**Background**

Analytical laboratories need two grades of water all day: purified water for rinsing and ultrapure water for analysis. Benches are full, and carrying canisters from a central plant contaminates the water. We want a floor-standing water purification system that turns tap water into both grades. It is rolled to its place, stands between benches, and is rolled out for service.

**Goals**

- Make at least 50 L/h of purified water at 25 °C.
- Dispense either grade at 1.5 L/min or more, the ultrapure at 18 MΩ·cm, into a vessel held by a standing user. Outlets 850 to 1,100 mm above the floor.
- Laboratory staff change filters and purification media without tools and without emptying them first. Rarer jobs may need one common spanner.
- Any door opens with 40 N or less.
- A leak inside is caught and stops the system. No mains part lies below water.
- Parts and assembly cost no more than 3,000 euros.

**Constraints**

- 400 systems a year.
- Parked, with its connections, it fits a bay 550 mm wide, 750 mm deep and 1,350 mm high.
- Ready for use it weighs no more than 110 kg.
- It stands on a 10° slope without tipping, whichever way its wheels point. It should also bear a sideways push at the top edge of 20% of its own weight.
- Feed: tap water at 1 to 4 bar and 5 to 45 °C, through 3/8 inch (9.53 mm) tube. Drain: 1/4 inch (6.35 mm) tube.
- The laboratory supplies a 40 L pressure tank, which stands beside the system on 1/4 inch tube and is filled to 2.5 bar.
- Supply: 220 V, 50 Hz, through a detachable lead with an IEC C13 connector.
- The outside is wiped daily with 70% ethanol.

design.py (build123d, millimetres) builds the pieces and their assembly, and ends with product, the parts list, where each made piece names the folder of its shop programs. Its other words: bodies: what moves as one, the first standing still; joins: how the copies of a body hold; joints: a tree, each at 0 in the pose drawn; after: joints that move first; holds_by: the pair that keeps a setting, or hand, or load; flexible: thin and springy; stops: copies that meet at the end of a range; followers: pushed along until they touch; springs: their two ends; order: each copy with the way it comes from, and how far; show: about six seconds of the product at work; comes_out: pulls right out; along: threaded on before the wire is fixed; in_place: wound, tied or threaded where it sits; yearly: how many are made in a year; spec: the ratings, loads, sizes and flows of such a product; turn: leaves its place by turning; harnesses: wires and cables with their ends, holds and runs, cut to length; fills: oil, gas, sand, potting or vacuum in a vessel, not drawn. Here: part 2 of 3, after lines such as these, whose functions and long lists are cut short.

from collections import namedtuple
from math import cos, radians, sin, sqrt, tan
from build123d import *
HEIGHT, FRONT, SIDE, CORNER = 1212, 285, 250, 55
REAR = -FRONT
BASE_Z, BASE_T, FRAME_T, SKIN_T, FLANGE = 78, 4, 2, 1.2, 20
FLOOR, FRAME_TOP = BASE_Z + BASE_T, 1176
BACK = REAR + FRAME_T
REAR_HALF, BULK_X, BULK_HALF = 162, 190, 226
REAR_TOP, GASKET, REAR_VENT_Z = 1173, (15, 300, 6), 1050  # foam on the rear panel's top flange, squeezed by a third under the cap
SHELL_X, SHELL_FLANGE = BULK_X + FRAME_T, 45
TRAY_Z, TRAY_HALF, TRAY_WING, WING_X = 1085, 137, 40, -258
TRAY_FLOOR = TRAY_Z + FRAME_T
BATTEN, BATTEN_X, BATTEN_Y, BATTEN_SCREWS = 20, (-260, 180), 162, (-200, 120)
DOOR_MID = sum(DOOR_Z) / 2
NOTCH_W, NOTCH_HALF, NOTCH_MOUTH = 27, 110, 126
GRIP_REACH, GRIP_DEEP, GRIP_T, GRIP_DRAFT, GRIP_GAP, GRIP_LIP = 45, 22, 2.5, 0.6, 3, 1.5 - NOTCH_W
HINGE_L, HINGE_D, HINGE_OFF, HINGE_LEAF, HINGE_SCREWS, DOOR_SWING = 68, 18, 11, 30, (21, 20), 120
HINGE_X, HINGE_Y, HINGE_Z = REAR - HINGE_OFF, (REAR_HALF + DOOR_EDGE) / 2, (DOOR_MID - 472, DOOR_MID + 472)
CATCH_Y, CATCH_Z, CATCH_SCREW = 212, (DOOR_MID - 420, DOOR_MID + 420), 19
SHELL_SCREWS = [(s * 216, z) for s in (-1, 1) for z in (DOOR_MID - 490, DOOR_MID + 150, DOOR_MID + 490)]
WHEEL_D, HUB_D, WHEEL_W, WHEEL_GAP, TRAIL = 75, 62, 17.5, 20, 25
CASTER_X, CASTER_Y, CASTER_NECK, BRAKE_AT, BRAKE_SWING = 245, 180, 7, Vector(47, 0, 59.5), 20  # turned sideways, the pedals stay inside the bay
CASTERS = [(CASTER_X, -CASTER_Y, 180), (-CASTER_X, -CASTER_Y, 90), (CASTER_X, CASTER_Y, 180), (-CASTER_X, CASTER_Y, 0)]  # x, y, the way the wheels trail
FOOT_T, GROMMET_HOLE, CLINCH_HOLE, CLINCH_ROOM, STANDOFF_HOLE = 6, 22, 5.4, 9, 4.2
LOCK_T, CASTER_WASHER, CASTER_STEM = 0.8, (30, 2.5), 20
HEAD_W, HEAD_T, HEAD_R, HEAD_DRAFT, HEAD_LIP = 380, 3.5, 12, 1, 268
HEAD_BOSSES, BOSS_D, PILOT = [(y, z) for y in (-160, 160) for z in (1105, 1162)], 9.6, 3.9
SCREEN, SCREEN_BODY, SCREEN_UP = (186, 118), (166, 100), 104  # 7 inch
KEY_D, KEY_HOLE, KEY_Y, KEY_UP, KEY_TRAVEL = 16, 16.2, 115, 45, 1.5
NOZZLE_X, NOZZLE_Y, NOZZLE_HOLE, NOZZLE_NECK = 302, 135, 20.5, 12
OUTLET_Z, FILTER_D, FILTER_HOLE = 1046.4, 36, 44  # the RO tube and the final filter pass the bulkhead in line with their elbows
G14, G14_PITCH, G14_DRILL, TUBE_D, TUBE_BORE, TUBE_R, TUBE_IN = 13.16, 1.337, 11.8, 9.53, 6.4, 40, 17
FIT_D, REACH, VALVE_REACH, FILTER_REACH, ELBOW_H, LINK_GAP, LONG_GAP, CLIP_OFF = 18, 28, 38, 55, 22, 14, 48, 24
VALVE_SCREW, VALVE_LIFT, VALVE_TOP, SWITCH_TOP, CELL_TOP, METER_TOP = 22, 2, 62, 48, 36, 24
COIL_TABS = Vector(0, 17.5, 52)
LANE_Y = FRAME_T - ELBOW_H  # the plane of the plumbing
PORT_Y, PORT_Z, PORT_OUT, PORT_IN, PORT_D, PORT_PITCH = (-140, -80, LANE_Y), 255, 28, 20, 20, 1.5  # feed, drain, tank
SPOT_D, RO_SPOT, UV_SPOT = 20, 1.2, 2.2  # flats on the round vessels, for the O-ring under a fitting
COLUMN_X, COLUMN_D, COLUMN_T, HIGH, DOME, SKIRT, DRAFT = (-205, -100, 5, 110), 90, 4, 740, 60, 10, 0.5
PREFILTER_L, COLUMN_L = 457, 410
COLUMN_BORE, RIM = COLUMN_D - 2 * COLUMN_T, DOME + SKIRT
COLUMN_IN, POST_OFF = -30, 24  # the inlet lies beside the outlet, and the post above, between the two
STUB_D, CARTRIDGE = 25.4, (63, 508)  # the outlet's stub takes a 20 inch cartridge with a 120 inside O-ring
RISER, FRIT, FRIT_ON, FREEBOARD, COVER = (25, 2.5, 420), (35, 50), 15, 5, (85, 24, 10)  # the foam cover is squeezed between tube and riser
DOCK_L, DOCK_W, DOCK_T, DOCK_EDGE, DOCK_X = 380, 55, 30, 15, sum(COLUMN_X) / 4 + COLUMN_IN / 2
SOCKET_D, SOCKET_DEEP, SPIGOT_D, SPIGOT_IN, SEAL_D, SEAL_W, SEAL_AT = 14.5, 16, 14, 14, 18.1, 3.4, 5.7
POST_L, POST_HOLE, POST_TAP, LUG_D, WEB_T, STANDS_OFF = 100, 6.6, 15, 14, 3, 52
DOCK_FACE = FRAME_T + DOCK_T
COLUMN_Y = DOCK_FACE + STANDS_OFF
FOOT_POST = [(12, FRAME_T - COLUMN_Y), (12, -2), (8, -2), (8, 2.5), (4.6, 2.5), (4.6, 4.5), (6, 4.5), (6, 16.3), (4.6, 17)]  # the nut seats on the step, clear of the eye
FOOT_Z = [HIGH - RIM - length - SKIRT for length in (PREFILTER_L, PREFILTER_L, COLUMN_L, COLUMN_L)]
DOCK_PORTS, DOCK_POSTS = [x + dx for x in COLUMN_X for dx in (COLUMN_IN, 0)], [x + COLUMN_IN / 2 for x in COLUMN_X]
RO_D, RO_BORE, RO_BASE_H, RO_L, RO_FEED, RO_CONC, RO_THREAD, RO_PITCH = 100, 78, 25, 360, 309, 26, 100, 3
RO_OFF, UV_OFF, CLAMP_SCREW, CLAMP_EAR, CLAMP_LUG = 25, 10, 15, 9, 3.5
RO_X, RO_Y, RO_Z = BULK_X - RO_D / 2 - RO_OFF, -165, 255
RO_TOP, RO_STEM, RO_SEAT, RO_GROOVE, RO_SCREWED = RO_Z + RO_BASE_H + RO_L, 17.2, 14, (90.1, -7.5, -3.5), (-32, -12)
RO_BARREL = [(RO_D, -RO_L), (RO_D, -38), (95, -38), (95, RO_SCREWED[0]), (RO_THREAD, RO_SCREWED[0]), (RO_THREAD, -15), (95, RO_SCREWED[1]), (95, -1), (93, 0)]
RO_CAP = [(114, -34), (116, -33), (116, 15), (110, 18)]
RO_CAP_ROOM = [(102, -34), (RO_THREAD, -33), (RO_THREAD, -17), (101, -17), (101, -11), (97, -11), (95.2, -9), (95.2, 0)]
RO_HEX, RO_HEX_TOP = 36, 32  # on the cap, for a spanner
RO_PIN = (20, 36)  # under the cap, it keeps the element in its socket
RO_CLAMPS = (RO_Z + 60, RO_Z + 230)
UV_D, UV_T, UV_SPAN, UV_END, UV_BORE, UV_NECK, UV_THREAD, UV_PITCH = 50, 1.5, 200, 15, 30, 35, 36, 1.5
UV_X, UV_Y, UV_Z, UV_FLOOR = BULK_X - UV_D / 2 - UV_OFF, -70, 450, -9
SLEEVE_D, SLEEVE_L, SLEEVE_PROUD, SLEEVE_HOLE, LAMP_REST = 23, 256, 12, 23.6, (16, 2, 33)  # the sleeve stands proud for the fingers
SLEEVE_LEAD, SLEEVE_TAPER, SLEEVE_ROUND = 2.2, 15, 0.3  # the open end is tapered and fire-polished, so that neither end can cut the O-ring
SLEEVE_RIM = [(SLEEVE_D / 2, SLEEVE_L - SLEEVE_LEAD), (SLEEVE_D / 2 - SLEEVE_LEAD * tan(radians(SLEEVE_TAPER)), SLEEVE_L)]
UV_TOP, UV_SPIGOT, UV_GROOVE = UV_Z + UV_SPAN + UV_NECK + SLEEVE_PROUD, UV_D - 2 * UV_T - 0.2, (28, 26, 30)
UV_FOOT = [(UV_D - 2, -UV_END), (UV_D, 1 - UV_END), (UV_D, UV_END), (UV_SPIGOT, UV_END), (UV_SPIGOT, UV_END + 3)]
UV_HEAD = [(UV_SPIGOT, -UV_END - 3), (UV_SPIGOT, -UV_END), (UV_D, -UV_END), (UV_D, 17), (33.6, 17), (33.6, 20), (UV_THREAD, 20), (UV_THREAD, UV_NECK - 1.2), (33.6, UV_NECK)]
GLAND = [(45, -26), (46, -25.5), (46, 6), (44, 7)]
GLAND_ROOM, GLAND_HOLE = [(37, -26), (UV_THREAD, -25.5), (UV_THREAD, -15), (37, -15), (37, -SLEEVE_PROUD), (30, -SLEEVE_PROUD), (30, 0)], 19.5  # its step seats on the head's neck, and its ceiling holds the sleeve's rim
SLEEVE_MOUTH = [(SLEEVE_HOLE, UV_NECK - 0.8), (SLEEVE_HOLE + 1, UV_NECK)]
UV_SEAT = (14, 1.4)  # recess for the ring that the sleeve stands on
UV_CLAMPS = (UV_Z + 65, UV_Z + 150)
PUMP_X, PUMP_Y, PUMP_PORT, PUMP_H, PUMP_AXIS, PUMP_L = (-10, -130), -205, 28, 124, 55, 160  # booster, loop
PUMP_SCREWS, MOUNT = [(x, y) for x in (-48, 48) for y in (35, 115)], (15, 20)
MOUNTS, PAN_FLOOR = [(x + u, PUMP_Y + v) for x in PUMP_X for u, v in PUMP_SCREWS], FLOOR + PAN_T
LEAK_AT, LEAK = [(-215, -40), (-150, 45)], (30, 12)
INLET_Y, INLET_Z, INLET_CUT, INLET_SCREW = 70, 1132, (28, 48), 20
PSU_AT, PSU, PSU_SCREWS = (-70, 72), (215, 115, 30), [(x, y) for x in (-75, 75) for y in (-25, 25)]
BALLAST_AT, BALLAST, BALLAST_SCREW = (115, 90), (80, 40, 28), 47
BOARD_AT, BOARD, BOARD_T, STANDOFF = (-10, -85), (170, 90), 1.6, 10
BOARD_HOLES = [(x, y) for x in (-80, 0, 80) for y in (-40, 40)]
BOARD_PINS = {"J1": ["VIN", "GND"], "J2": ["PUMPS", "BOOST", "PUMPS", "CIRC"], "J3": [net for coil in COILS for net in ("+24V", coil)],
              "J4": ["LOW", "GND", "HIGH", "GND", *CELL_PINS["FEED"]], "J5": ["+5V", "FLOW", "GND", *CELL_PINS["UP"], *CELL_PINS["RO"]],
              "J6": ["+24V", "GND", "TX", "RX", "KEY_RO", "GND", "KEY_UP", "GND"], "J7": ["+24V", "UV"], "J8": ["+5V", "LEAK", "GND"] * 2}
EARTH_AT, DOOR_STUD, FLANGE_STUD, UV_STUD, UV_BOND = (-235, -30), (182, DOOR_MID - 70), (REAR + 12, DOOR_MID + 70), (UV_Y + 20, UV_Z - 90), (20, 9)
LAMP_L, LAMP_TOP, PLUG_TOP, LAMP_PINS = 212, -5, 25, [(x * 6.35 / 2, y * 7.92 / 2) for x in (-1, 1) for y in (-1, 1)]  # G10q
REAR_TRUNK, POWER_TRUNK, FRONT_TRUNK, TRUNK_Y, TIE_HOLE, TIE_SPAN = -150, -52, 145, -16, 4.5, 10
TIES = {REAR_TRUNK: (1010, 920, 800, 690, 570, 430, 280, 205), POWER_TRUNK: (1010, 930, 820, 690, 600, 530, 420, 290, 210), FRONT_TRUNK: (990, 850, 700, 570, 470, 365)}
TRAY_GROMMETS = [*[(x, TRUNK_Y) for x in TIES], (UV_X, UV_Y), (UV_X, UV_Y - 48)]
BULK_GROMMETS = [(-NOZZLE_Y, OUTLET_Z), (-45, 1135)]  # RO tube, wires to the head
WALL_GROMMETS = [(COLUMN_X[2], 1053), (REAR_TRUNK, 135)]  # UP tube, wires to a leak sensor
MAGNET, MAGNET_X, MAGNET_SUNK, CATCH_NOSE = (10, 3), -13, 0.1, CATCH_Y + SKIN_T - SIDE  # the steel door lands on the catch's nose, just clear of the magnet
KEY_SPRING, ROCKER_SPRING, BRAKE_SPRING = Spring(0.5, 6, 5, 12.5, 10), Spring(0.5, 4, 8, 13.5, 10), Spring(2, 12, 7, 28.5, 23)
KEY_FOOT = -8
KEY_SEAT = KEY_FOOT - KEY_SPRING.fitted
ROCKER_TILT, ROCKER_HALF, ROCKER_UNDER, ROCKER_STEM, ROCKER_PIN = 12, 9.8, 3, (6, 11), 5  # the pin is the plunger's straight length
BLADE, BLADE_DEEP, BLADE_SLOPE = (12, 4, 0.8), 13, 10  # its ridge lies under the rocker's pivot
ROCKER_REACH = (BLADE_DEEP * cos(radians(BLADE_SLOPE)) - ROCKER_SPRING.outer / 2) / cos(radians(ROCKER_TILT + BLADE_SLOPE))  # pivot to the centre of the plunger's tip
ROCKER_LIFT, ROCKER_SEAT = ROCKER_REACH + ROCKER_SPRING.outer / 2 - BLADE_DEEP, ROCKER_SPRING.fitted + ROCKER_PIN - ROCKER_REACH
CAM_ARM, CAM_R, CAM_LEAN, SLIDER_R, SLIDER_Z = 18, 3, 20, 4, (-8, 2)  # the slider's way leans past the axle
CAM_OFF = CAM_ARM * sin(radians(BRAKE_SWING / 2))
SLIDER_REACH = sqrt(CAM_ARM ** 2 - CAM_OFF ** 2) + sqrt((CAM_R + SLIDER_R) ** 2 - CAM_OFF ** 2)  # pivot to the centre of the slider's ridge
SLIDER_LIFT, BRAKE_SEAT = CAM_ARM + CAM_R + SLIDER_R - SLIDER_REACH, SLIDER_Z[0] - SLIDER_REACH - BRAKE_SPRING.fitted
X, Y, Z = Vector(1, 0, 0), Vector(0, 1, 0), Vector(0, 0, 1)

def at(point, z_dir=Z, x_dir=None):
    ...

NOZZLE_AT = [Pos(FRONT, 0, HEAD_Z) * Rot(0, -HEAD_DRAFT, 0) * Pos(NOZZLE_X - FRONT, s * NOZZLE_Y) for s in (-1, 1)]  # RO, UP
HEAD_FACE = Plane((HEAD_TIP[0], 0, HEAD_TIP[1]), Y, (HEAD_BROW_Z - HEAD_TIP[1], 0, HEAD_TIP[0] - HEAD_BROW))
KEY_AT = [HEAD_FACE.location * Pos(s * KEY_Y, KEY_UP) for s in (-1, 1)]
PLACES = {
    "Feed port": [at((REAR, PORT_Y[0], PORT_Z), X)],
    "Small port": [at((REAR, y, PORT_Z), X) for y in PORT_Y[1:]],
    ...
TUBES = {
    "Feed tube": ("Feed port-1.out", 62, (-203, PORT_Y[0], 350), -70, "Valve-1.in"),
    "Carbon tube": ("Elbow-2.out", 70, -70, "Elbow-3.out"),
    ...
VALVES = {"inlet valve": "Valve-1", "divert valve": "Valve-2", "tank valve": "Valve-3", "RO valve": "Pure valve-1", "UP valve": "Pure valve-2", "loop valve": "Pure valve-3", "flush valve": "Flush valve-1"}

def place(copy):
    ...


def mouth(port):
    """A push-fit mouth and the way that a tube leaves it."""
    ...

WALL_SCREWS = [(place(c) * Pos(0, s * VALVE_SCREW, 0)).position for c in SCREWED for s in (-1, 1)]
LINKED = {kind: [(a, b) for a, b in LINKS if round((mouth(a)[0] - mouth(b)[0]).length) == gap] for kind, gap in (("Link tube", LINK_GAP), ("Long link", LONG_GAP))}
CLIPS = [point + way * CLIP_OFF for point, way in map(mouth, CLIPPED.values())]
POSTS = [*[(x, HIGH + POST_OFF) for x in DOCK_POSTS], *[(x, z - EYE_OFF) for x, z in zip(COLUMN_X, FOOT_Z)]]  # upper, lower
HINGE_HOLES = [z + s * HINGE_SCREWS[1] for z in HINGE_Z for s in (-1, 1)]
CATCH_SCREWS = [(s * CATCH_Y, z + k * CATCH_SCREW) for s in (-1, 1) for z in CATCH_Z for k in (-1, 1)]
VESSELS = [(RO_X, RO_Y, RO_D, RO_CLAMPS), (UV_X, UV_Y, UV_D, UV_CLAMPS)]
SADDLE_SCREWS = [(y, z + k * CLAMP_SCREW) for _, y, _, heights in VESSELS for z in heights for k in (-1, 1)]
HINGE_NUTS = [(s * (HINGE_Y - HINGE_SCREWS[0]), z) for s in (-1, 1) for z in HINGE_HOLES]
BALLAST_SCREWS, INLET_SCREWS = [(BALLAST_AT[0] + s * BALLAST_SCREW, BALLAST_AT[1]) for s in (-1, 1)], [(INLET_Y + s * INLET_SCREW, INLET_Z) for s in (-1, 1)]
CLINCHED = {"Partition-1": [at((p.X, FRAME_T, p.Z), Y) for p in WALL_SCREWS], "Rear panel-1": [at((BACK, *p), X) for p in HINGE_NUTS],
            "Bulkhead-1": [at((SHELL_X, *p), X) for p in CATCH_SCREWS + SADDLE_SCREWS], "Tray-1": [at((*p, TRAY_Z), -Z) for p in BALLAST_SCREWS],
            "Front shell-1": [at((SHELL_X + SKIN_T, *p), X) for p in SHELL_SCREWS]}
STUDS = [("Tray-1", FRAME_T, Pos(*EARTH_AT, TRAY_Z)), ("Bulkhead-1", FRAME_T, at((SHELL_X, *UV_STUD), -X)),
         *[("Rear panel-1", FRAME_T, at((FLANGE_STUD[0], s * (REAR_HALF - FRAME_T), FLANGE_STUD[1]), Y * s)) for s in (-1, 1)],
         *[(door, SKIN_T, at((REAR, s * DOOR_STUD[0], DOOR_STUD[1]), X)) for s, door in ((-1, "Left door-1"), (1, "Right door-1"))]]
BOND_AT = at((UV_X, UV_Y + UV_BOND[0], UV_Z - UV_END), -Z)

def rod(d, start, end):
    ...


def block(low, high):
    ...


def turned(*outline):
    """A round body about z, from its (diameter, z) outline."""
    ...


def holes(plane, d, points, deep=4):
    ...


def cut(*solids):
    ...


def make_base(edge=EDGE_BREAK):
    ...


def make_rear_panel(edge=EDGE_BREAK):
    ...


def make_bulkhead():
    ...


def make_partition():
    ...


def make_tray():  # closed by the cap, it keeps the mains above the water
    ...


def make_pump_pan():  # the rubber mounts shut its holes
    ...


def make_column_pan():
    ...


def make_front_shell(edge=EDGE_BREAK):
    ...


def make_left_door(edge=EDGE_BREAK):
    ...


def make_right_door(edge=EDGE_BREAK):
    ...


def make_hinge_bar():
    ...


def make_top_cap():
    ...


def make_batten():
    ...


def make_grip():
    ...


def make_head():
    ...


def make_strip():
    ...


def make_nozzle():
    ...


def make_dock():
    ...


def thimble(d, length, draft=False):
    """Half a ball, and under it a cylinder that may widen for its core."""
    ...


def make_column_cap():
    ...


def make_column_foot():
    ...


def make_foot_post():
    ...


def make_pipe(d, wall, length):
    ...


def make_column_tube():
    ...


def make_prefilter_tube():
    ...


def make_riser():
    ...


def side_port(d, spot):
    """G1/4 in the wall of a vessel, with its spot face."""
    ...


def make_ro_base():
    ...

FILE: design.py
def make_ro_barrel():
    d, low, high = RO_GROOVE
    with BuildPart() as part:
        add(turned(*RO_BARREL))
        cut(turned((RO_BORE, -RO_L), (RO_BORE, -3), (RO_BORE + 3, 0)), Pos(0, 0, low) * make_pipe(RO_D, (RO_D - d) / 2, high - low),
            Pos(0, 0, RO_FEED - RO_L) * side_port(RO_D, RO_SPOT))
    return part.part


def make_ro_cap():
    with BuildPart() as part:
        add(turned(*RO_CAP))
        with BuildSketch(Plane.XY.offset(RO_HEX_TOP)):
            RegularPolygon(RO_HEX / 2, 6, major_radius=False)
        extrude(amount=RO_CAP[-1][1] - RO_HEX_TOP)
        cut(turned(*RO_CAP_ROOM))
    return part.part


def make_ro_pin():
    with BuildPart() as part:
        Cylinder(RO_PIN[0] / 2, RO_PIN[1], align=(Align.CENTER, Align.CENTER, Align.MAX))
    return part.part


def make_uv_tube():
    return make_pipe(UV_D, UV_T, UV_SPAN - 2 * UV_END)


def make_uv_foot():
    with BuildPart() as part:
        add(turned(*UV_FOOT))
        cut(rod(UV_BORE, Z * UV_FLOOR, Z * UV_D), rod(UV_SEAT[0], Z * (UV_FLOOR - UV_SEAT[1]), Z * 0), side_port(UV_D, UV_SPOT),
            Pos(0, UV_BOND[0], -UV_END) * turned((4, 0), (4, UV_BOND[1]), (3.3, UV_BOND[1]), (3.3, UV_BOND[1] + 2)))
    return part.part


def make_uv_head():
    d, low, high = UV_GROOVE
    with BuildPart() as part:
        add(turned(*UV_HEAD))
        cut(rod(UV_BORE, -Z * UV_FLOOR, -Z * UV_D), turned((SLEEVE_HOLE, 0), *SLEEVE_MOUTH), rod(d, Z * low, Z * high), side_port(UV_D, UV_SPOT))
    return part.part


def make_gland_nut():
    with BuildPart() as part:
        add(turned(*GLAND))
        cut(turned(*GLAND_ROOM), rod(GLAND_HOLE, (0, 0, 0), Z * GLAND[-1][1]))
    return part.part


def make_sleeve():
    r = SLEEVE_D / 2
    with BuildPart() as part:
        with BuildSketch(Plane.XZ) as wall:
            with BuildLine():
                Polyline((r, r), *SLEEVE_RIM, (r - UV_T, SLEEVE_L), (r - UV_T, r))
                RadiusArc((0, UV_T), (r - UV_T, r), UV_T - r)
                Line((0, UV_T), (0, 0))
                RadiusArc((0, 0), (r, r), -r)
            make_face()
            fillet(wall.vertices().filter_by_position(Axis.Y, SLEEVE_L - SLEEVE_LEAD, SLEEVE_L), SLEEVE_ROUND)
        revolve(axis=Axis.Z)
    return part.part


def make_lamp_rest():  # it stands in the sleeve's end, under the lamp
    return make_pipe(*LAMP_REST)


def make_board():
    with BuildPart() as part:
        with BuildSketch():
            Rectangle(*BOARD)
            with Locations(*BOARD_HOLES):
                Circle(3.2 / 2, mode=Mode.SUBTRACT)
        extrude(amount=BOARD_T)
    return part.part


# ---- Bought parts: outer sizes and plain water ways, without their own seals, valve springs, flaps and media
def unit(solids, rooms=()):
    with BuildPart() as part:
        add(list(solids))
        if rooms:
            cut(*rooms)
    return part.part


def hexagon(across, low, high):
    return Pos(0, 0, low) * extrude(RegularPolygon(across / 2, 6, major_radius=False), high - low)


def socket(point, way, d=TUBE_D):
    """Room for a tube in a push-fit mouth."""
    return rod(d, point, Vector(point) - way * TUBE_IN)


def run(reach, *more, rooms=(), through=True):
    """An in-line part along x, with a mouth at each end."""
    bore = [rod(TUBE_BORE, -X * reach, X * reach)] if through else []
    return unit([rod(FIT_D, -X * reach, X * reach), *more], [socket(X * reach, X), socket(-X * reach, -X), *bore, *rooms])


def bracket():
    foot = block((-12, -VALVE_SCREW - 6, LANE_Y), (12, VALVE_SCREW + 6, LANE_Y + FOOT_T))
    return foot.cut(*holes(Plane.XY.offset(LANE_Y), 4.5, [(0, -VALVE_SCREW), (0, VALVE_SCREW)], FOOT_T))


def make_valve(bypass=0, tabs=0):
    """Water rises into the chamber round the plunger, and leaves down through the seat."""
    rooms = [rod(TUBE_BORE, -X * VALVE_REACH, -X * 6), rod(5, (-9, 0, 0), (-9, 0, 7)), turned((24, 6), (24, 12), (10.2, 12), (10.2, 36 + VALVE_LIFT)),
             rod(5, (0, 0, 0), Z * 7), rod(TUBE_BORE, -X * 3, X * VALVE_REACH)]
    return run(VALVE_REACH, bracket(), turned((30, LANE_Y + FOOT_T), (30, 18), (20, 18), (20, 22), (32, 22), (32, VALVE_TOP)), Rot(0, 0, tabs) * block((-9, 0, COIL_TABS.Z - 5), (9, COIL_TABS.Y, COIL_TABS.Z + 5)),
               rooms=rooms + ([rod(bypass, -X * 7, (0, 0, 0))] if bypass else []), through=False)


def make_tube(start, *rest):
    """A number among the corners is so far out of the first mouth, or, if negative, of the last."""
    (a, out_a), (b, out_b) = mouth(start), mouth(rest[-1])
    corners = [Vector(c) if isinstance(c, tuple) else a + out_a * c if c > 0 else b - out_b * c for c in rest[:-1]]
    with BuildPart() as part:
        with BuildLine() as path:
            FilletPolyline(a - out_a * TUBE_IN, *corners, b - out_b * TUBE_IN, radius=TUBE_R) if corners else Line(a - out_a * TUBE_IN, b - out_b * TUBE_IN)
        with BuildSketch(Plane(a - out_a * TUBE_IN, z_dir=out_a)):
            Circle(TUBE_D / 2)
            Circle(TUBE_BORE / 2, mode=Mode.SUBTRACT)
        sweep(path=path.wire())
    return part.part


def make_port(tube):
    """Bulkhead union, push-fit for that tube outside and 3/8 inch inside."""
    body = turned((tube + 4, -PORT_OUT), (tube + 4, 4 - PORT_OUT), (FIT_D, 4 - PORT_OUT), (PORT_D, -12), (PORT_D, PORT_IN))
    return unit([body, hexagon(24, -12, 0)], [socket(-Z * PORT_OUT, -Z, tube), socket(Z * PORT_IN, Z), rod(tube * 2 / 3, -Z * PORT_OUT, Z * PORT_IN)])


def make_stem(height, *more, rooms=()):
    """A fitting with a G1/4 stem."""
    return unit([rod(G14, -Z * 9, (0, 0, 0)), hexagon(17, 0, 7), rod(16, Z * 7, Z * height), *more], rooms)


def make_pump():
    ports = [X * s * PUMP_PORT for s in (-1, 1)]
    foot = block((-56, 25, 0), (56, 125, FOOT_T)).cut(*holes(Plane.XY, 4.5, PUMP_SCREWS, FOOT_T))
    body = at((0, 0, PUMP_AXIS), Y) * turned((80, -25), (90, -20), (90, 25), (76, 35), (76, PUMP_L - 4), (68, PUMP_L))
    return unit([foot, block((-20, 40, 0), (20, 120, 25)), body, *[rod(FIT_D + 4, p + Z * PUMP_AXIS, p + Z * PUMP_H) for p in ports]],
                [*[socket(p + Z * PUMP_H, Z) for p in ports], *[rod(TUBE_BORE, p + Z * PUMP_AXIS, p + Z * PUMP_H) for p in ports], rod(64, (0, -8, PUMP_AXIS), (0, 8, PUMP_AXIS))])


def make_clamp(d, off):
    """Two-piece pipe clamp: the saddle stands on the wall at +x, and two screws draw the strap toward it."""
    wall, ear = d / 2 + off, d / 2 + CLAMP_EAR
    ring, bore, ears = rod(d + 8, -Z * 9, Z * 9), rod(d, -Z * 9, Z * 9), [(-ear, 0), (ear, 0)]
    foot = block((wall - FOOT_T, -10, -CLAMP_SCREW - 6), (wall, 10, CLAMP_SCREW + 6))
    saddle = unit([ring, foot, block((0, -10, -9), (wall, 10, 9)), block((0, -ear - 5, -9), (9, ear + 5, 9))],
                  [bore, block((-d, -d, -9), (0.5, d, 9)), *holes(Plane.YZ, 4, ears, 9), *holes(Plane.YZ.offset(wall), 4.5, [(0, -CLAMP_SCREW), (0, CLAMP_SCREW)], FOOT_T)])
    return saddle, unit([ring, block((-CLAMP_LUG, -ear - 5, -9), (0, ear + 5, 9))], [bore, block((-0.5, -d, -9), (d, d, 9)), *holes(Plane.YZ, 4.5, ears, 9)])


def make_leaf(side):
    """Half of a hinge; the slopes of the two meet when the door is open. Side 1 has the pin."""
    stop, half = Vector(0, 14).rotate(Axis.Z, (180 - DOOR_SWING) / 2), HINGE_L / 2
    outline = [(0, 0), (HINGE_OFF, 1.5), (HINGE_OFF, HINGE_LEAF), (HINGE_OFF - FOOT_T, HINGE_LEAF), (HINGE_OFF - FOOT_T, 15), (stop.X, stop.Y)]
    plate = Pos(0, 0, -half) * extrude(Polygon(*outline, align=None), HINGE_L, Z)
    leaf = unit([plate, rod(HINGE_D, -Z * half, (0, 0, 0))],
                [rod(HINGE_D + 0.6, (0, 0, 0), Z * half), *holes(Plane.YZ.offset(HINGE_OFF), 4.5, [(HINGE_SCREWS[0], s * HINGE_SCREWS[1]) for s in (-1, 1)], FOOT_T)])
    if side > 0:
        return unit([leaf, turned((6, 0), (6, half - 3), (9, half - 3), (9, half))])
    return unit([leaf.rotate(Axis.X, 180)], [turned((6.1, 0), (6.1, half - 3.1), (9.2, half - 3.1), (9.2, half))])


def make_caster():
    """Stem, body, the two wheels on their axle, a tyre and the brake's pedal, whose cam stops on the walls of the slider's way; the wheels trail toward +x."""
    axle, top, w, wall = Vector(TRAIL, 0, WHEEL_D / 2), BASE_Z - CASTER_NECK, WHEEL_GAP / 2, CAM_OFF + CAM_R
    pivot = turned((12, top - 22), (12, top - 18), (9, top - 18), (9, top))
    stem = unit([pivot, hexagon(16, top, BASE_Z), rod(10, Z * BASE_Z, Z * (BASE_Z + CASTER_STEM))])
    body = unit([rod(WHEEL_D - 5, axle - Y * (w - 0.5), axle + Y * (w - 0.5)), rod(WHEEL_GAP - 2, Z * (top - 30), Z * top)],
                [turned((12.2, top - 22.1), (12.2, top - 17.9), (9.2, top - 17.9), (9.2, top)), rod(8.2, axle - Y * w, axle + Y * w),
                 block(BRAKE_AT - (7, 4.2, 14), BRAKE_AT + (20, 4.2, 20)), rod(4.2, BRAKE_AT - Y * w, BRAKE_AT + Y * w), SLIDER_WAY * block((-wall, -wall, BRAKE_SEAT), (wall, wall, -wall))])
    cam = Rot(0, CAM_LEAN - BRAKE_SWING / 2, 0) * unit([block((-CAM_R, -4, -CAM_ARM), (CAM_R, 4, 0)), rod(2 * CAM_R, (0, -4, -CAM_ARM), (0, 4, -CAM_ARM))])
    pedal = Pos(BRAKE_AT) * unit([rod(4, -Y * 9, Y * 9), block((-4, -4, -4), (26, 4, 7)), block((20, -12, 6), (42, 12, 10)), cam])
    wheels = unit([rod(8, axle - Y * w, axle + Y * w), *[rod(HUB_D, axle + Y * s * w, axle + Y * s * (w + WHEEL_W)) for s in (-1, 1)]])
    tyre = make_pipe(WHEEL_D, (WHEEL_D - HUB_D) / 2, WHEEL_W)
    return stem, body, wheels, fillet(tyre.edges().filter_by(GeomType.CIRCLE).group_by(SortBy.RADIUS)[-1], 2), pedal


def make_slider():
    """The pedal's cam snaps over its ridge; the teeth that lock wheels and swivel are left out"""
    half = BRAKE_SPRING.outer / 2
    return Pos(0, 0, -SLIDER_REACH) * unit([block((-half, -half, SLIDER_Z[0]), (half, half, SLIDER_Z[1])), rod(2 * SLIDER_R, -Y * half, Y * half)])


def blade_room(width, down):
    """The room between the rocker's pivot and a face of the contact blade."""
    half, ridge = BLADE[0] / 2, -BLADE_DEEP - down
    eaves = ridge - half * tan(radians(BLADE_SLOPE))
    with BuildPart() as part:
        with BuildSketch(Plane.XZ):
            Polygon((-half, 0), (-half, eaves), (0, ridge), (half, eaves), (half, 0), align=None)
        extrude(amount=width / 2, both=True)
    return part.part


def make_rocker():
    d, (stem, length) = ROCKER_SPRING.outer, ROCKER_STEM
    rocker = unit([block((-ROCKER_HALF, -5.8, -ROCKER_UNDER), (ROCKER_HALF, 5.8, 4.5)), rod(3, -Y * 7.8, Y * 7.8), rod(stem, (0, 0, 0), -Z * length)], [rod(d + 0.2, Z * ROCKER_SEAT, -Z * length)])
    return rocker, at(-Z * ROCKER_REACH, -Z) * thimble(d, ROCKER_PIN), unit([blade_room(*BLADE[1:])], [blade_room(BLADE[1], 0)])


def make_spring(spring):
    return make_pipe(spring.outer, spring.wire, spring.fitted)


def make_element():
    body = turned((17, 0), (17, 6), (13.8, 6), (13.8, 8.6), (17, 8.6), (17, 12), (13.8, 12), (13.8, 14.6), (17, 14.6), (17, 26), (75, 26), (75, 295), (71, 295), (71, 301), (75, 301), (75, 311), (17, 311), (17, 333))
    return unit([body], [rod(9, (0, 0, 0), Z * 300), *[rod(6, p.position + Z * 26, p.position + Z * 311) for p in PolarLocations(24, 6)], rod(6, Z * 160, X * 24 + Z * 160)])


def make_cartridge():
    d, length = CARTRIDGE
    return unit([rod(d, (0, 0, 0), Z * length)], [turned((28, 10), (28, length - 20), (STUB_D + 0.6, length - 20), (STUB_D + 0.6, length)), rod(6, Z * length / 2, Z * length / 2 + X * d)])


def make_resin():
    low, top, (d, high) = SKIRT + COLUMN_L - RISER[2], SKIRT + COLUMN_L - FREEBOARD - COVER[2], FRIT
    cup, turn = rod(d, Z * (low + FRIT_ON), Z * (low + FRIT_ON - high)), Z * (low - FRIT_ON)
    pores = [rod(6, turn + X * COLUMN_IN - Z * 5, X * COLUMN_IN + Z * (top + COVER[2])), rod(5, turn, turn + X * COLUMN_IN)]
    frit = unit([cup], [turned((RISER[0] - 2, low + FRIT_ON - high + 8), (RISER[0] - 2, low), (RISER[0], low), (RISER[0], low + FRIT_ON)), *pores])
    bed = unit([Rot(180, 0, 0) * thimble(COLUMN_BORE, top)], [cup, rod(RISER[0], Z * low, Z * top), *pores])
    return frit, bed, unit([Pos(0, 0, top) * make_pipe(COVER[0], (COVER[0] - COVER[1]) / 2, COVER[2])], pores)


def make_grommet(hole, bore):
    return unit([turned((hole - 1, -2), (hole + 2, 0), (hole, 0), (hole, FRAME_T), (hole + 6, FRAME_T), (hole + 6, FRAME_T + 2))], [rod(bore, -Z * 2, Z * 4)])


def make_clip():
    """It snaps into the partition and holds a tube along x."""
    behind = LANE_Y - FRAME_T
    stud = turned((3, behind - 4), (TIE_HOLE + 1, behind), (TIE_HOLE, behind), (TIE_HOLE, LANE_Y), (12, LANE_Y), (12, LANE_Y + 2), (7, LANE_Y + 2), (7, -5))
    return unit([stud, rod(14, -X * 4, X * 4)], [rod(TUBE_D, -X * 4, X * 4), block((-4, -4, 0), (4, 4, 7))])


def make_screw(d, length, head, high):
    return turned((d, -length), (d, 0), (head, 0), (head, high * 0.45), (head * 0.6, high))


def make_nut(d, across, high):
    return unit([hexagon(across, 0, high)], [rod(d, (0, 0, 0), Z * high)])


def make_o_ring(bore, cord):
    return Solid.make_torus((bore + cord) / 2, cord / 2)


SIDES = (Rot(0, 0, 0), Rot(180, 0, 0))  # left, right
CAPS, FEET = [Pos(x, COLUMN_Y, HIGH) for x in COLUMN_X], [Pos(x, COLUMN_Y, z) for x, z in zip(COLUMN_X, FOOT_Z)]
NUTS = [at((x, COLUMN_Y + FOOT_POST[3][1] * (z < HIGH), z), Y) for x, z in POSTS]
CASTER_AT = [Pos(x, y) * Rot(0, 0, turn) for x, y, turn in CASTERS]
INLET, ROCKER = at((REAR, INLET_Y, INLET_Z), -X, -Y), Vector(0, 14, 1)
ROCKER_ON, SLIDER_WAY = INLET * Pos(ROCKER) * Rot(0, ROCKER_TILT, 0), Pos(BRAKE_AT) * Rot(0, CAM_LEAN, 0)

if __name__ == "__main__":
    stem, caster, wheels, tyre, pedal = make_caster()
    pin_leaf, eye_leaf, grip, batten, nozzle = make_leaf(1), make_leaf(-1), make_grip(), make_batten(), make_nozzle()
    column_cap, column_foot, foot_post, prefilter_tube, column_tube, riser = make_column_cap(), make_column_foot(), make_foot_post(), make_prefilter_tube(), make_column_tube(), make_riser()
    cartridge, (frit, resin, cover) = Pos(0, 0, -sqrt(COLUMN_BORE ** 2 - CARTRIDGE[0] ** 2) / 2) * make_cartridge(), make_resin()
    small_port, valve, pure_valve, pump = make_port(6.35), make_valve(tabs=180), make_valve(), make_pump()
    (ro_saddle, ro_strap), (uv_saddle, uv_strap), clip, grommet = make_clamp(RO_D, RO_OFF), make_clamp(UV_D, UV_OFF), make_clip(), make_grommet(GROMMET_HOLE, 16)
    plunger, (link, long_link) = rod(10, Z * 6, Z * 36), [make_pipe(TUBE_D, (TUBE_D - TUBE_BORE) / 2, gap + 2 * TUBE_IN) for gap in (LINK_GAP, LONG_GAP)]
    mount, leak = unit([rod(MOUNT[0], (0, 0, 0), Z * MOUNT[1]), rod(4, (0, 0, 0), -Z * 6)], [rod(4, Z * MOUNT[1], Z * (MOUNT[1] - 6))]), rod(LEAK[0], (0, 0, 0), Z * LEAK[1])
    bend = Z * ELBOW_H
    elbow = make_stem(ELBOW_H, rod(FIT_D, bend - X * 9, bend + X * REACH), rooms=[rod(7, -Z * 9, bend), rod(TUBE_BORE, bend - X * 3.5, bend + X * REACH), socket(bend + X * REACH, X)])
    connector = make_stem(REACH, rooms=[rod(TUBE_BORE, -Z * 9, Z * REACH), socket(Z * REACH, Z)])
    tee = run(REACH, rod(FIT_D - 1, (0, 0, 0), Z * REACH), rooms=[rod(TUBE_BORE - 0.4, (0, 0, 0), Z * REACH), socket(Z * REACH, Z)])
    union = unit([rod(FIT_D, -X * 9, X * REACH), rod(FIT_D - 1, (0, 0, 0), Z * REACH)],
                 [rod(TUBE_BORE, -X * 3.5, X * REACH), rod(TUBE_BORE - 0.4, (0, 0, 0), Z * REACH), socket(X * REACH, X), socket(Z * REACH, Z)])
    switch = run(REACH, bracket(), turned((20, LANE_Y + FOOT_T), (20, 14), (32, 16), (32, 34), (22, 36), (22, SWITCH_TOP)))
    cell = run(REACH, turned((14, 0), (14, 12), (20, 12), (20, 26), (10, 30), (10, CELL_TOP)))
    magnet, in_nose = rod(MAGNET[0], (0, 0, 0), Z * MAGNET[1]), at((MAGNET_X, CATCH_NOSE + MAGNET_SUNK, 0), Y)
    catch = unit([block((-FOOT_T, -12, -CATCH_SCREW - 6), (0, 12, CATCH_SCREW + 6)), block((-20, CATCH_NOSE, -13), (-FOOT_T, 12, 13))],
                 [in_nose * rod(MAGNET[0], -Z * MAGNET_SUNK, Z * MAGNET[1]), *holes(Plane.YZ, 4.5, [(0, -CATCH_SCREW), (0, CATCH_SCREW)], FOOT_T)])
    pins, seat = holes(Plane.XY.offset(LAMP_TOP), 2.3, LAMP_PINS, 7), GLAND[-1][1]
    lamp = unit([Pos(0, 0, LAMP_TOP) * turned((18.5, -LAMP_L), (18.5, 15 - LAMP_L), (15, 15 - LAMP_L), (15, -15), (18.5, -15), (18.5, 0)), *pins])
    lamp_plug = unit([turned((18.5, LAMP_TOP), (18.5, seat), (30, seat), (30, seat + 3), (18.5, seat + 3), (18.5, PLUG_TOP))], pins)
    screen = unit([block((-SCREEN[0] / 2, -SCREEN[1] / 2, 0), (SCREEN[0] / 2, SCREEN[1] / 2, 1.5)), block((-SCREEN_BODY[0] / 2, -SCREEN_BODY[1] / 2, -16), (SCREEN_BODY[0] / 2, SCREEN_BODY[1] / 2, 0))])
    key = unit([turned((KEY_D, -24), (KEY_D, -HEAD_T - 2), (KEY_D + 1.2, -HEAD_T - 0.1), (KEY_D, -HEAD_T - 0.1), (KEY_D, 0), (19, 0), (18, 1.5))],
               [turned((14, KEY_FOOT - KEY_TRAVEL), (14, -6), (12.2, -6), (12.2, 1.5)), rod(KEY_SPRING.outer + 0.4, Z * KEY_SEAT, Z * KEY_FOOT)])
    button = turned((13.8, KEY_FOOT), (13.8, -6), (12, -6), (12, 2))
    ledge = ROCKER.Z - ROCKER_UNDER * cos(radians(ROCKER_TILT)) - ROCKER_HALF * sin(radians(ROCKER_TILT))  # it stops the rocker either way
    inlet = unit([block((-25, -27, 0), (25, 27, 3)), block((-13.5, -23.5, -28), (13.5, 23.5, 0))],
                 [block((-12, -21, -13), (12, -4, 3)), block((-11, 8, ledge), (11, 20, 3)), Pos(ROCKER) * blade_room(ROCKER_STEM[0] + 1, BLADE[2]),
                  rod(3.1, ROCKER - Y * 8, ROCKER + Y * 8), *holes(Plane.XY, 3.4, [(-INLET_SCREW, 0), (INLET_SCREW, 0)])])
    inlet = unit([inlet, *[block((x - 1, y - 2, -13), (x + 1, y + 2, -1)) for x, y in ((-7, -14), (7, -14), (0, -10))]])  # IEC C14 pins
    (rocker, rocker_plunger, blade), slider, key_spring, brake_spring = make_rocker(), make_slider(), make_spring(KEY_SPRING), make_spring(BRAKE_SPRING)
    psu = unit([block((-PSU[0] / 2, -PSU[1] / 2, 0), (PSU[0] / 2, PSU[1] / 2, PSU[2]))], holes(Plane.XY, 4, PSU_SCREWS, 5))
    ballast = unit([block((-BALLAST[0] / 2, -BALLAST[1] / 2, 0), (BALLAST[0] / 2, BALLAST[1] / 2, BALLAST[2])), block((-BALLAST_SCREW - 6, -10, 0), (BALLAST_SCREW + 6, 10, FOOT_T))],
                   holes(Plane.XY, 4.5, [(-BALLAST_SCREW, 0), (BALLAST_SCREW, 0)], FOOT_T))
    m3, m4, tapping = make_screw(3, 8, 5.6, 2.4), {n: make_screw(4, n, 8, 3.1) for n in (6, 8, 10, 12)}, make_screw(4.8, 13, 9.1, 4)
    (post, post_screw), standoff = [unit([hexagon(10, 0, 4), rod(6, (0, 0, 0), -Z * n)]) for n in (POST_L, 12)], make_pipe(STANDOFF_HOLE, 0.6, STANDOFF)
    thumb_nut = unit([turned((12, 0), (12, 7.8), (24, 7.8), (24, 13.8))], [rod(6, (0, 0, 0), Z * 13.8)])
    clinch = unit([turned((CLINCH_HOLE, -0.9), (CLINCH_HOLE, 0), (7.9, 0), (7.9, 2))], [rod(4, -Z, Z * 2)])
    small_clinch = unit([turned((STANDOFF_HOLE, -0.9), (STANDOFF_HOLE, 0), (6.3, 0), (6.3, 1.5))], [rod(3, -Z, Z * 2)])
    caster_nut = unit([make_nut(10, 16, 8.4), Pos(0, 0, 8.4) * make_pipe(15, 2.5, 3)])
    port_nut, earth_nut, stud, bar = make_nut(PORT_D, 24, 6), make_nut(5, 8, 4.7), rod(5, (0, 0, 0), Z * 16), make_hinge_bar()
    lock = {d: make_pipe(outer, (outer - d - 0.3) / 2, LOCK_T) for d, outer in ((4, 8), (5, 10), (6, 11))}
    caster_washer, check = make_pipe(CASTER_WASHER[0], (CASTER_WASHER[0] - 10.5) / 2, CASTER_WASHER[1]), run(REACH, rod(22, -X * 10, X * 10))
    catches = [Pos(BULK_X, s * CATCH_Y, z) * side for s, side in zip((-1, 1), SIDES) for z in CATCH_Z[::-1]]
    posts = [at((x, 0, z), -Y) for x, z in POSTS]

    locked = [*[p * Pos(*q, FOOT_T) for p in PLACES["Pump"] for q in PUMP_SCREWS], *[at((BULK_X, *p), -X) for p in SHELL_SCREWS], BOND_AT]
    spigot_ring, stem_ring = make_o_ring(SEAL_D - 2 * 2.5, 2.5), make_o_ring(13.8, 2)  # as they lie in their grooves
    ro, uv, element = Pos(RO_X, RO_Y), Pos(UV_X, UV_Y), Pos(RO_X, RO_Y, RO_Z + RO_SEAT)
    hinges = [Pos(HINGE_X, s * HINGE_Y, z) * side for s, side in zip((-1, 1), SIDES) for z in HINGE_Z]
    tubes = {name: make_tube(*route) for name, route in TUBES.items()}

    assembly = Compound(children=[
        make_base(),  # Base-1
        make_rear_panel(),  # Rear panel-1
        make_bulkhead(),  # Bulkhead-1
        make_partition(),  # Partition-1
        make_tray(),  # Tray-1
        Pos(0, 0, FLOOR) * make_pump_pan(),  # Pump pan-1
        Pos(0, FRAME_T, FLOOR) * make_column_pan(),  # Column pan-1
        *[Pos(*p, PAN_FLOOR) * leak for p in LEAK_AT],  # Leak sensor
        Pos(REAR + 1, -GASKET[1] / 2, REAR_TOP) * block((0, 0, 0), GASKET),  # Cap gasket-1
        make_front_shell(),  # Front shell-1
        make_left_door(),  # Left door-1
        make_right_door(),  # Right door-1
        *[Pos(REAR + SKIN_T, s * (HINGE_Y + HINGE_SCREWS[0]), DOOR_MID) * side * bar for s in (-1, 1) for side in SIDES],  # Hinge bar
        make_top_cap(),  # Top cap-1
        *[Pos(0, s * BATTEN_Y, FRAME_TOP) * batten for s in (-1, 1)],  # Batten
        *[Pos(BULK_X - NOTCH_W, s * (SIDE - SKIN_T), DOOR_MID) * side * Rot(0, 0, GRIP_DRAFT) * Pos(NOTCH_W, 0) * grip for s, side in zip((-1, 1), SIDES)],  # Grip
        make_head(),  # Head-1
        Pos(HEAD_LIP, 0, HEIGHT - HEAD_T) * Rot(0, HEAD_DRAFT, 0) * make_strip(),  # Head strip-1
        *[p * nozzle for p in NOZZLE_AT],  # Nozzle
        HEAD_FACE.location * Pos(0, SCREEN_UP) * screen,  # Screen-1
        *[p * key for p in KEY_AT],  # Key
        *[p * button for p in KEY_AT],  # Key button
        *[p * Pos(0, 0, KEY_SEAT) * key_spring for p in KEY_AT],  # Key spring
        *[p * pin_leaf for p in hinges],  # Hinge leaf
        *[p * eye_leaf for p in hinges],  # Door leaf
        catches[0] * catch,  # Switch catch-1
        *[p * catch for p in catches[1:]],  # Magnet catch
        catches[0] * in_nose * magnet,  # Switch magnet-1
        *[p * in_nose * magnet for p in catches[1:]],  # Catch magnet
        *[p * stem for p in CASTER_AT],  # Caster stem
        *[p * caster for p in CASTER_AT],  # Caster body
        *[p * wheels for p in CASTER_AT],  # Caster wheel
        *[p * pedal for p in CASTER_AT],  # Caster brake
        *[p * SLIDER_WAY * slider for p in CASTER_AT],  # Brake slider
        *[p * SLIDER_WAY * Pos(0, 0, BRAKE_SEAT) * brake_spring for p in CASTER_AT],  # Brake spring
        *[p * at((TRAIL, s * WHEEL_GAP / 2, WHEEL_D / 2), Y * s) * tyre for p in CASTER_AT for s in (-1, 1)],  # Tyre
        *[Pos(x, y, FLOOR) * caster_washer for x, y, _ in CASTERS],  # Caster washer
        *[Pos(x, y, FLOOR + CASTER_WASHER[1]) * caster_nut for x, y, _ in CASTERS],  # Caster nut
        at((DOCK_X, FRAME_T, HIGH), Y, -X) * make_dock(),  # Dock-1
        *[at((x, DOCK_FACE - SEAL_AT, HIGH), Y) * spigot_ring for x in DOCK_PORTS],  # Spigot O-ring
        *[p * lock[6] for p in posts],  # Post washer
        *[p * Pos(0, 0, LOCK_T) * post for p in posts[:4]],  # Post
        *[p * Pos(0, 0, LOCK_T) * post_screw for p in posts[4:]],  # Post screw
        *[at((x, COLUMN_Y, z), Y) * foot_post for x, z in POSTS[4:]],  # Foot post
        *[p * thumb_nut for p in NUTS],  # Thumb nut
        *[p * column_cap for p in CAPS],  # Column cap
        *[p * Rot(0, 180, 0) * column_foot for p in FEET],  # Column foot
        *[p * Pos(0, 0, SKIRT) * prefilter_tube for p in FEET[:2]],  # Prefilter tube
        FEET[0] * cartridge,  # Sediment filter-1
        FEET[1] * cartridge,  # Carbon filter-1
        *[p * Pos(0, 0, SKIRT) * column_tube for p in FEET[2:]],  # Column tube
        *[p * Pos(0, 0, -RIM - RISER[2]) * riser for p in CAPS[2:]],  # Riser
        *[p * frit for p in FEET[2:]],  # Frit
        *[p * resin for p in FEET[2:]],  # Resin bed
        *[p * cover for p in FEET[2:]],  # Bed cover
        ro * Pos(0, 0, RO_Z) * make_ro_base(),  # RO base-1
        ro * Pos(0, 0, RO_TOP) * make_ro_barrel(),  # RO barrel-1
        ro * Pos(0, 0, RO_TOP) * make_ro_cap(),  # RO cap-1
        ro * Pos(0, 0, RO_TOP) * make_ro_pin(),  # RO pin-1
        ro * Pos(0, 0, RO_TOP + sum(RO_GROOVE[1:]) / 2) * make_o_ring(RO_GROOVE[0], 3),  # Cap O-ring-1
        element * make_element(),  # RO element-1
        *[element * Pos(0, 0, z) * stem_ring for z in (7.3, 13.3)],  # Element O-ring
        element * Pos(0, 0, 298) * make_o_ring(71, 4.2),  # Brine seal-1
        *[ro * Pos(0, 0, z) * ro_saddle for z in RO_CLAMPS],  # RO saddle
        *[ro * Pos(0, 0, z) * ro_strap for z in RO_CLAMPS],  # RO strap
        uv * Pos(0, 0, UV_Z) * make_uv_foot(),  # UV foot-1
        uv * Pos(0, 0, UV_Z + UV_END) * make_uv_tube(),  # UV tube-1
        uv * Pos(0, 0, UV_Z + UV_SPAN) * make_uv_head(),  # UV head-1
        uv * Pos(0, 0, UV_TOP - SLEEVE_L) * make_sleeve(),  # Quartz sleeve-1
        uv * Pos(0, 0, UV_Z + UV_SPAN + sum(UV_GROOVE[1:]) / 2) * make_o_ring(SLEEVE_D, 3),  # Sleeve O-ring-1
        uv * Pos(0, 0, UV_Z + UV_FLOOR - UV_SEAT[1] + 1.5) * make_o_ring(8, 3),  # Sleeve cushion-1
        uv * Pos(0, 0, UV_TOP - SLEEVE_L + SLEEVE_D / 2 - sqrt((SLEEVE_D - 2 * UV_T) ** 2 - LAMP_REST[0] ** 2) / 2) * make_lamp_rest(),  # Lamp rest-1
        uv * Pos(0, 0, UV_TOP) * lamp,  # UV lamp-1
        uv * Pos(0, 0, UV_TOP) * lamp_plug,  # Lamp plug-1
        uv * Pos(0, 0, UV_TOP) * make_gland_nut(),  # Gland nut-1
        *[uv * Pos(0, 0, z) * uv_saddle for z in UV_CLAMPS],  # UV saddle
        *[uv * Pos(0, 0, z) * uv_strap for z in UV_CLAMPS],  # UV strap
        *[p * pump for p in PLACES["Pump"]],  # Pump
        *[Pos(*p, PAN_FLOOR) * mount for p in MOUNTS],  # Pump mount
        *[p * valve for p in PLACES["Valve"]],  # Valve
        *[p * plunger for p in PLACES["Valve"]],  # Valve plunger
        *[p * pure_valve for p in PLACES["Pure valve"]],  # Pure valve
        *[p * plunger for p in PLACES["Pure valve"]],  # Pure plunger
        place("Flush valve-1") * make_valve(bypass=0.9, tabs=180),  # Flush valve-1
        place("Flush valve-1") * plunger,  # Flush plunger-1
        *[p * switch for p in PLACES["Pressure switch"]],  # Pressure switch
        *[p * cell for p in PLACES["Cell"]],  # Cell
        *[p * check for p in PLACES["Check valve"]],  # Check valve
        place("Regulator-1") * run(REACH, turned((30, -12), (30, 14), (22, 20), (22, 42))),  # Regulator-1
        place("Relief valve-1") * run(REACH, rod(24, -X * 10, X * 10), through=False),  # Relief valve-1
        place("Flow meter-1") * run(REACH, turned((30, -12), (30, 16), (16, 18), (16, METER_TOP))),  # Flow meter-1
        place("Final filter-1") * run(FILTER_REACH, at((0, 0, 0), X) * turned((20, -38), (FILTER_D, -32), (FILTER_D, 32), (20, 38))),  # Final filter-1
        *[p * elbow for p in PLACES["Elbow"]],  # Elbow
        *[p * elbow for p in PLACES["Steel elbow"]],  # Steel elbow
        place("Connector-1") * connector,  # Connector-1
        *[p * tee for p in PLACES["Tee"]],  # Tee
        *[p * union for p in PLACES["Union elbow"]],  # Union elbow
        place("Feed port-1") * make_port(TUBE_D),  # Feed port-1
        *[p * small_port for p in PLACES["Small port"]],  # Small port
        *[at((BACK, y, PORT_Z), X) * port_nut for y in PORT_Y],  # Port nut
        *[p * Pos(0, 0, HEAD_T) * port_nut for p in NOZZLE_AT],  # Port nut
        *[at(*mouth(a)) * Pos(0, 0, -TUBE_IN) * link for a, _ in LINKED["Link tube"]],  # Link tube
        *[at(*mouth(a)) * Pos(0, 0, -TUBE_IN) * long_link for a, _ in LINKED["Long link"]],  # Long link
        *[at(p, -Y, Z) * clip for p in CLIPS],  # Tube clip
        tubes["Feed tube"],  # Feed tube-1
        tubes["Carbon tube"],  # Carbon tube-1
        tubes["Suction tube"],  # Suction tube-1
        tubes["Pressure tube"],  # Pressure tube-1
        tubes["Permeate tube"],  # Permeate tube-1
        tubes["Concentrate tube"],  # Concentrate tube-1
        tubes["Drain tube"],  # Drain tube-1
        tubes["Loop suction tube"],  # Loop suction tube-1
        tubes["Loop pressure tube"],  # Loop pressure tube-1
        tubes["Relief tube"],  # Relief tube-1
        tubes["RO branch tube"],  # RO branch tube-1
        tubes["RO outlet tube"],  # RO outlet tube-1
        tubes["UV inlet tube"],  # UV inlet tube-1
        tubes["UV outlet tube"],  # UV outlet tube-1
        tubes["Filter tube"],  # Filter tube-1
        tubes["Return tube"],  # Return tube-1
        INLET * inlet,  # Power inlet-1
        ROCKER_ON * rocker,  # Rocker-1
        ROCKER_ON * rocker_plunger,  # Rocker plunger-1
        ROCKER_ON * at(Z * ROCKER_SEAT, -Z) * make_spring(ROCKER_SPRING),  # Rocker spring-1
        INLET * Pos(ROCKER) * blade,  # Contact blade-1
        Pos(*PSU_AT, TRAY_FLOOR) * psu,  # Power supply-1
        Pos(*BALLAST_AT, TRAY_FLOOR) * ballast,  # Ballast-1
        Pos(*BOARD_AT, TRAY_Z + STANDOFF) * make_board(),  # Control board-1
        *[Pos(*BOARD_AT, TRAY_Z) * Pos(p) * standoff for p in BOARD_HOLES],  # Standoff
        *[p * stud for _, _, p in STUDS],  # Earth stud
        *[p * Pos(0, 0, t) * lock[5] for _, t, p in STUDS],  # Earth washer
        *[p * Pos(0, 0, t + LOCK_T) * earth_nut for _, t, p in STUDS],  # Earth nut
        *[p * grommet for p in [Pos(*p, TRAY_Z) for p in TRAY_GROMMETS] + [at((BULK_X, *p), X) for p in BULK_GROMMETS] + [at((x, 0, z), Y) for x, z in WALL_GROMMETS]],  # Grommet
        at((SHELL_X, NOZZLE_Y, OUTLET_Z), -X) * make_grommet(FILTER_HOLE, FILTER_D),  # Filter grommet-1
        *[p * clinch for places in CLINCHED.values() for p in places],  # Clinch nut
        *[at((BACK, *p), X) * small_clinch for p in INLET_SCREWS],  # Inlet nut
        *[at((REAR - FOOT_T, *p), -X) * m4[10] for p in HINGE_NUTS],  # Hinge screw
        *[at((REAR - FOOT_T, s * (HINGE_Y + HINGE_SCREWS[0]), z), -X) * m4[12] for s in (-1, 1) for z in HINGE_HOLES],  # Door screw
        *[at((p.X, -FOOT_T, p.Z), -Y) * m4[10] for p in WALL_SCREWS],  # Wall screw
        *[at((BULK_X - FOOT_T, *p), -X) * m4[10] for p in CATCH_SCREWS],  # Catch screw
        *[at((BULK_X - FOOT_T, *p), -X) * m4[10] for p in SADDLE_SCREWS],  # Saddle screw
        *[at((x - CLAMP_LUG, y + s * (d / 2 + CLAMP_EAR), z), -X) * m4[12] for x, y, d, heights in VESSELS for z in heights for s in (-1, 1)],  # Strap screw
        *[p * lock[4] for p in locked],  # Lock washer
        *[p * Pos(0, 0, LOCK_T) * m4[12] for p in locked[:8]],  # Pump screw
        *[p * Pos(0, 0, LOCK_T) * m4[6] for p in locked[8:-1]],  # Shell screw
        BOND_AT * Pos(0, 0, LOCK_T) * m4[8],  # Earth screw-1
        *[Pos(*PSU_AT, TRAY_Z) * at(p, -Z) * m4[6] for p in PSU_SCREWS],  # Supply screw
        *[Pos(*p, TRAY_FLOOR + FOOT_T) * m4[10] for p in BALLAST_SCREWS],  # Ballast screw
        *[Pos(*BOARD_AT, TRAY_Z + STANDOFF + BOARD_T) * Pos(p) * m3 for p in BOARD_HOLES],  # Board screw
        *[INLET * Pos(s * INLET_SCREW, 0, 3) * m3 for s in (-1, 1)],  # Inlet screw
        *[at((FRONT - SKIN_T, *p), -X) * tapping for p in HEAD_BOSSES],  # Head screw
        *[at((x, s * BATTEN_Y, FRAME_TOP - FRAME_T), -Z) * tapping for x in BATTEN_SCREWS for s in (-1, 1)],  # Cap screw
    ])


def copies(piece, last, first=1):
    return [f"{piece}-{k}" for k in range(first, last + 1)]


def made(folder, material, finish, **more):
    return {"folder": folder, "material": material, "finish": finish, **more}


def bought(name, finish, material, grams, **more):
    return {"bought": name, "finish": finish, "material": material, "grams": grams, **more}


def thread(male, d, pitch, start, end):
    return {"male": male, "d": d, "pitch": pitch, "from": Vector(start), "to": Vector(end)}


def g14(start, end, male=False):
    return thread(male, G14, G14_PITCH, start, end)


def put(names, way, travel, **more):
    return {"put": names.split(", ") if isinstance(names, str) else names, "from": way, "travel": travel, **more}


def fit(names, *path):
    return {"put": names.split(", ") if isinstance(names, str) else names, "path": list(path)}


def owner(port):
    return port.split(".")[0]


def with_plunger(copy):
    return [copy, copy.replace(" valve", " plunger").replace("Valve-", "Valve plunger-")] if copy in VALVES.values() else [copy]


def linked(a, b):
    """A link is pushed into the part before it, and the next part onto the link."""
    return [fit(names, mouth(a)[1] * 25, -Y * 300) for names in (LINK_NAMES[a, b], with_plunger(owner(b)))]


def pressed_in(sheet):
    nuts = [name for name, places in CLINCHED.items() for _ in places]
    return ([f"Clinch nut-{k}" for k, name in enumerate(nuts, 1) if name == sheet], [k for k, (name, _, _) in enumerate(STUDS, 1) if name == sheet])


def clinched(sheet, way, *more):
    """A sheet takes its nuts and studs in the press, before it is welded or coated."""
    nuts, studs = pressed_in(sheet)
    return [put(sheet, Z, 10), *[put(nuts, way, 10)] * bool(nuts), *[put(f"Earth stud-{k}", -STUDS[k - 1][2].z_axis.direction, 20) for k in studs], *more]


def earthed(*numbers):
    return [put(f"Earth {piece}-{k}", STUDS[k - 1][2].z_axis.direction, 16) for k in numbers for piece in ("washer", "nut")]


def ring(k, out):
    _, t, where = STUDS[k - 1]
    return {"on": f"Earth stud-{k}", "by": "ring M5", "at": (where * Pos(0, 0, t + LOCK_T)).position, "out": out, "row": where.z_axis.direction}


def column(k):
    """From the foot up, as it is built."""
    inside = [f"Prefilter tube-{k}", ("Sediment filter-1", "Carbon filter-1")[k - 1]] if k < 3 else [f"{piece}-{k - 2}" for piece in ("Column tube", "Frit", "Riser", "Resin bed", "Bed cover")]
    return [f"Column foot-{k}", *inside, f"Column cap-{k}"]


def end(copy, by, where, point, out, row=X, **more):
    """A terminal of a unit, given in the unit's own frame."""
    point, out, row = [(where * Pos(Vector(point) + v)).position for v in (Vector(), out, row)]
    return {"on": copy, "by": by, "at": point, "out": out - point, "row": row - point, **more}


def coil_end(valve):
    side = 1 if valve.startswith("Pure") else -1
    return end(valve, "spade 6.3", place(valve), (0, side * COIL_TABS.Y, COIL_TABS.Z), Y * side, pitch=10)


def on_top(copy, by, height, **more):
    return end(copy, by, place(copy), Z * height, Z, **more)


def ties(x):
    return {f"t{z}": {"tie": "Partition-1", "at": [x, -5, z], "along": -Z} for z in TIES[x]}


def trunk(x):
    """Down the partition from tie to tie."""
    return [f"t{TIES[x][0]}", *[step for a, b in zip(TIES[x], TIES[x][1:]) for step in (a - b + 1, f"t{b}")]]


def through(x, y=TRUNK_Y):
    return [x, y, TRAY_Z + 15], [x, y, TRAY_Z - 15]


def leads(ref, units, size, amps, first=1):
    """Wires from a plug of the board, pin after pin, to units with so many pins each."""
    pins = [f"{name}.{k}" for name, count in units.items() for k in range(1, count + 1)]
    return [[net, f"{ref}.{k}", pin, f"{size} {COLOURS.get(net, 'white')}", amps] for k, (net, pin) in enumerate(zip(BOARD_PINS[ref][first - 1:], pins), first)]
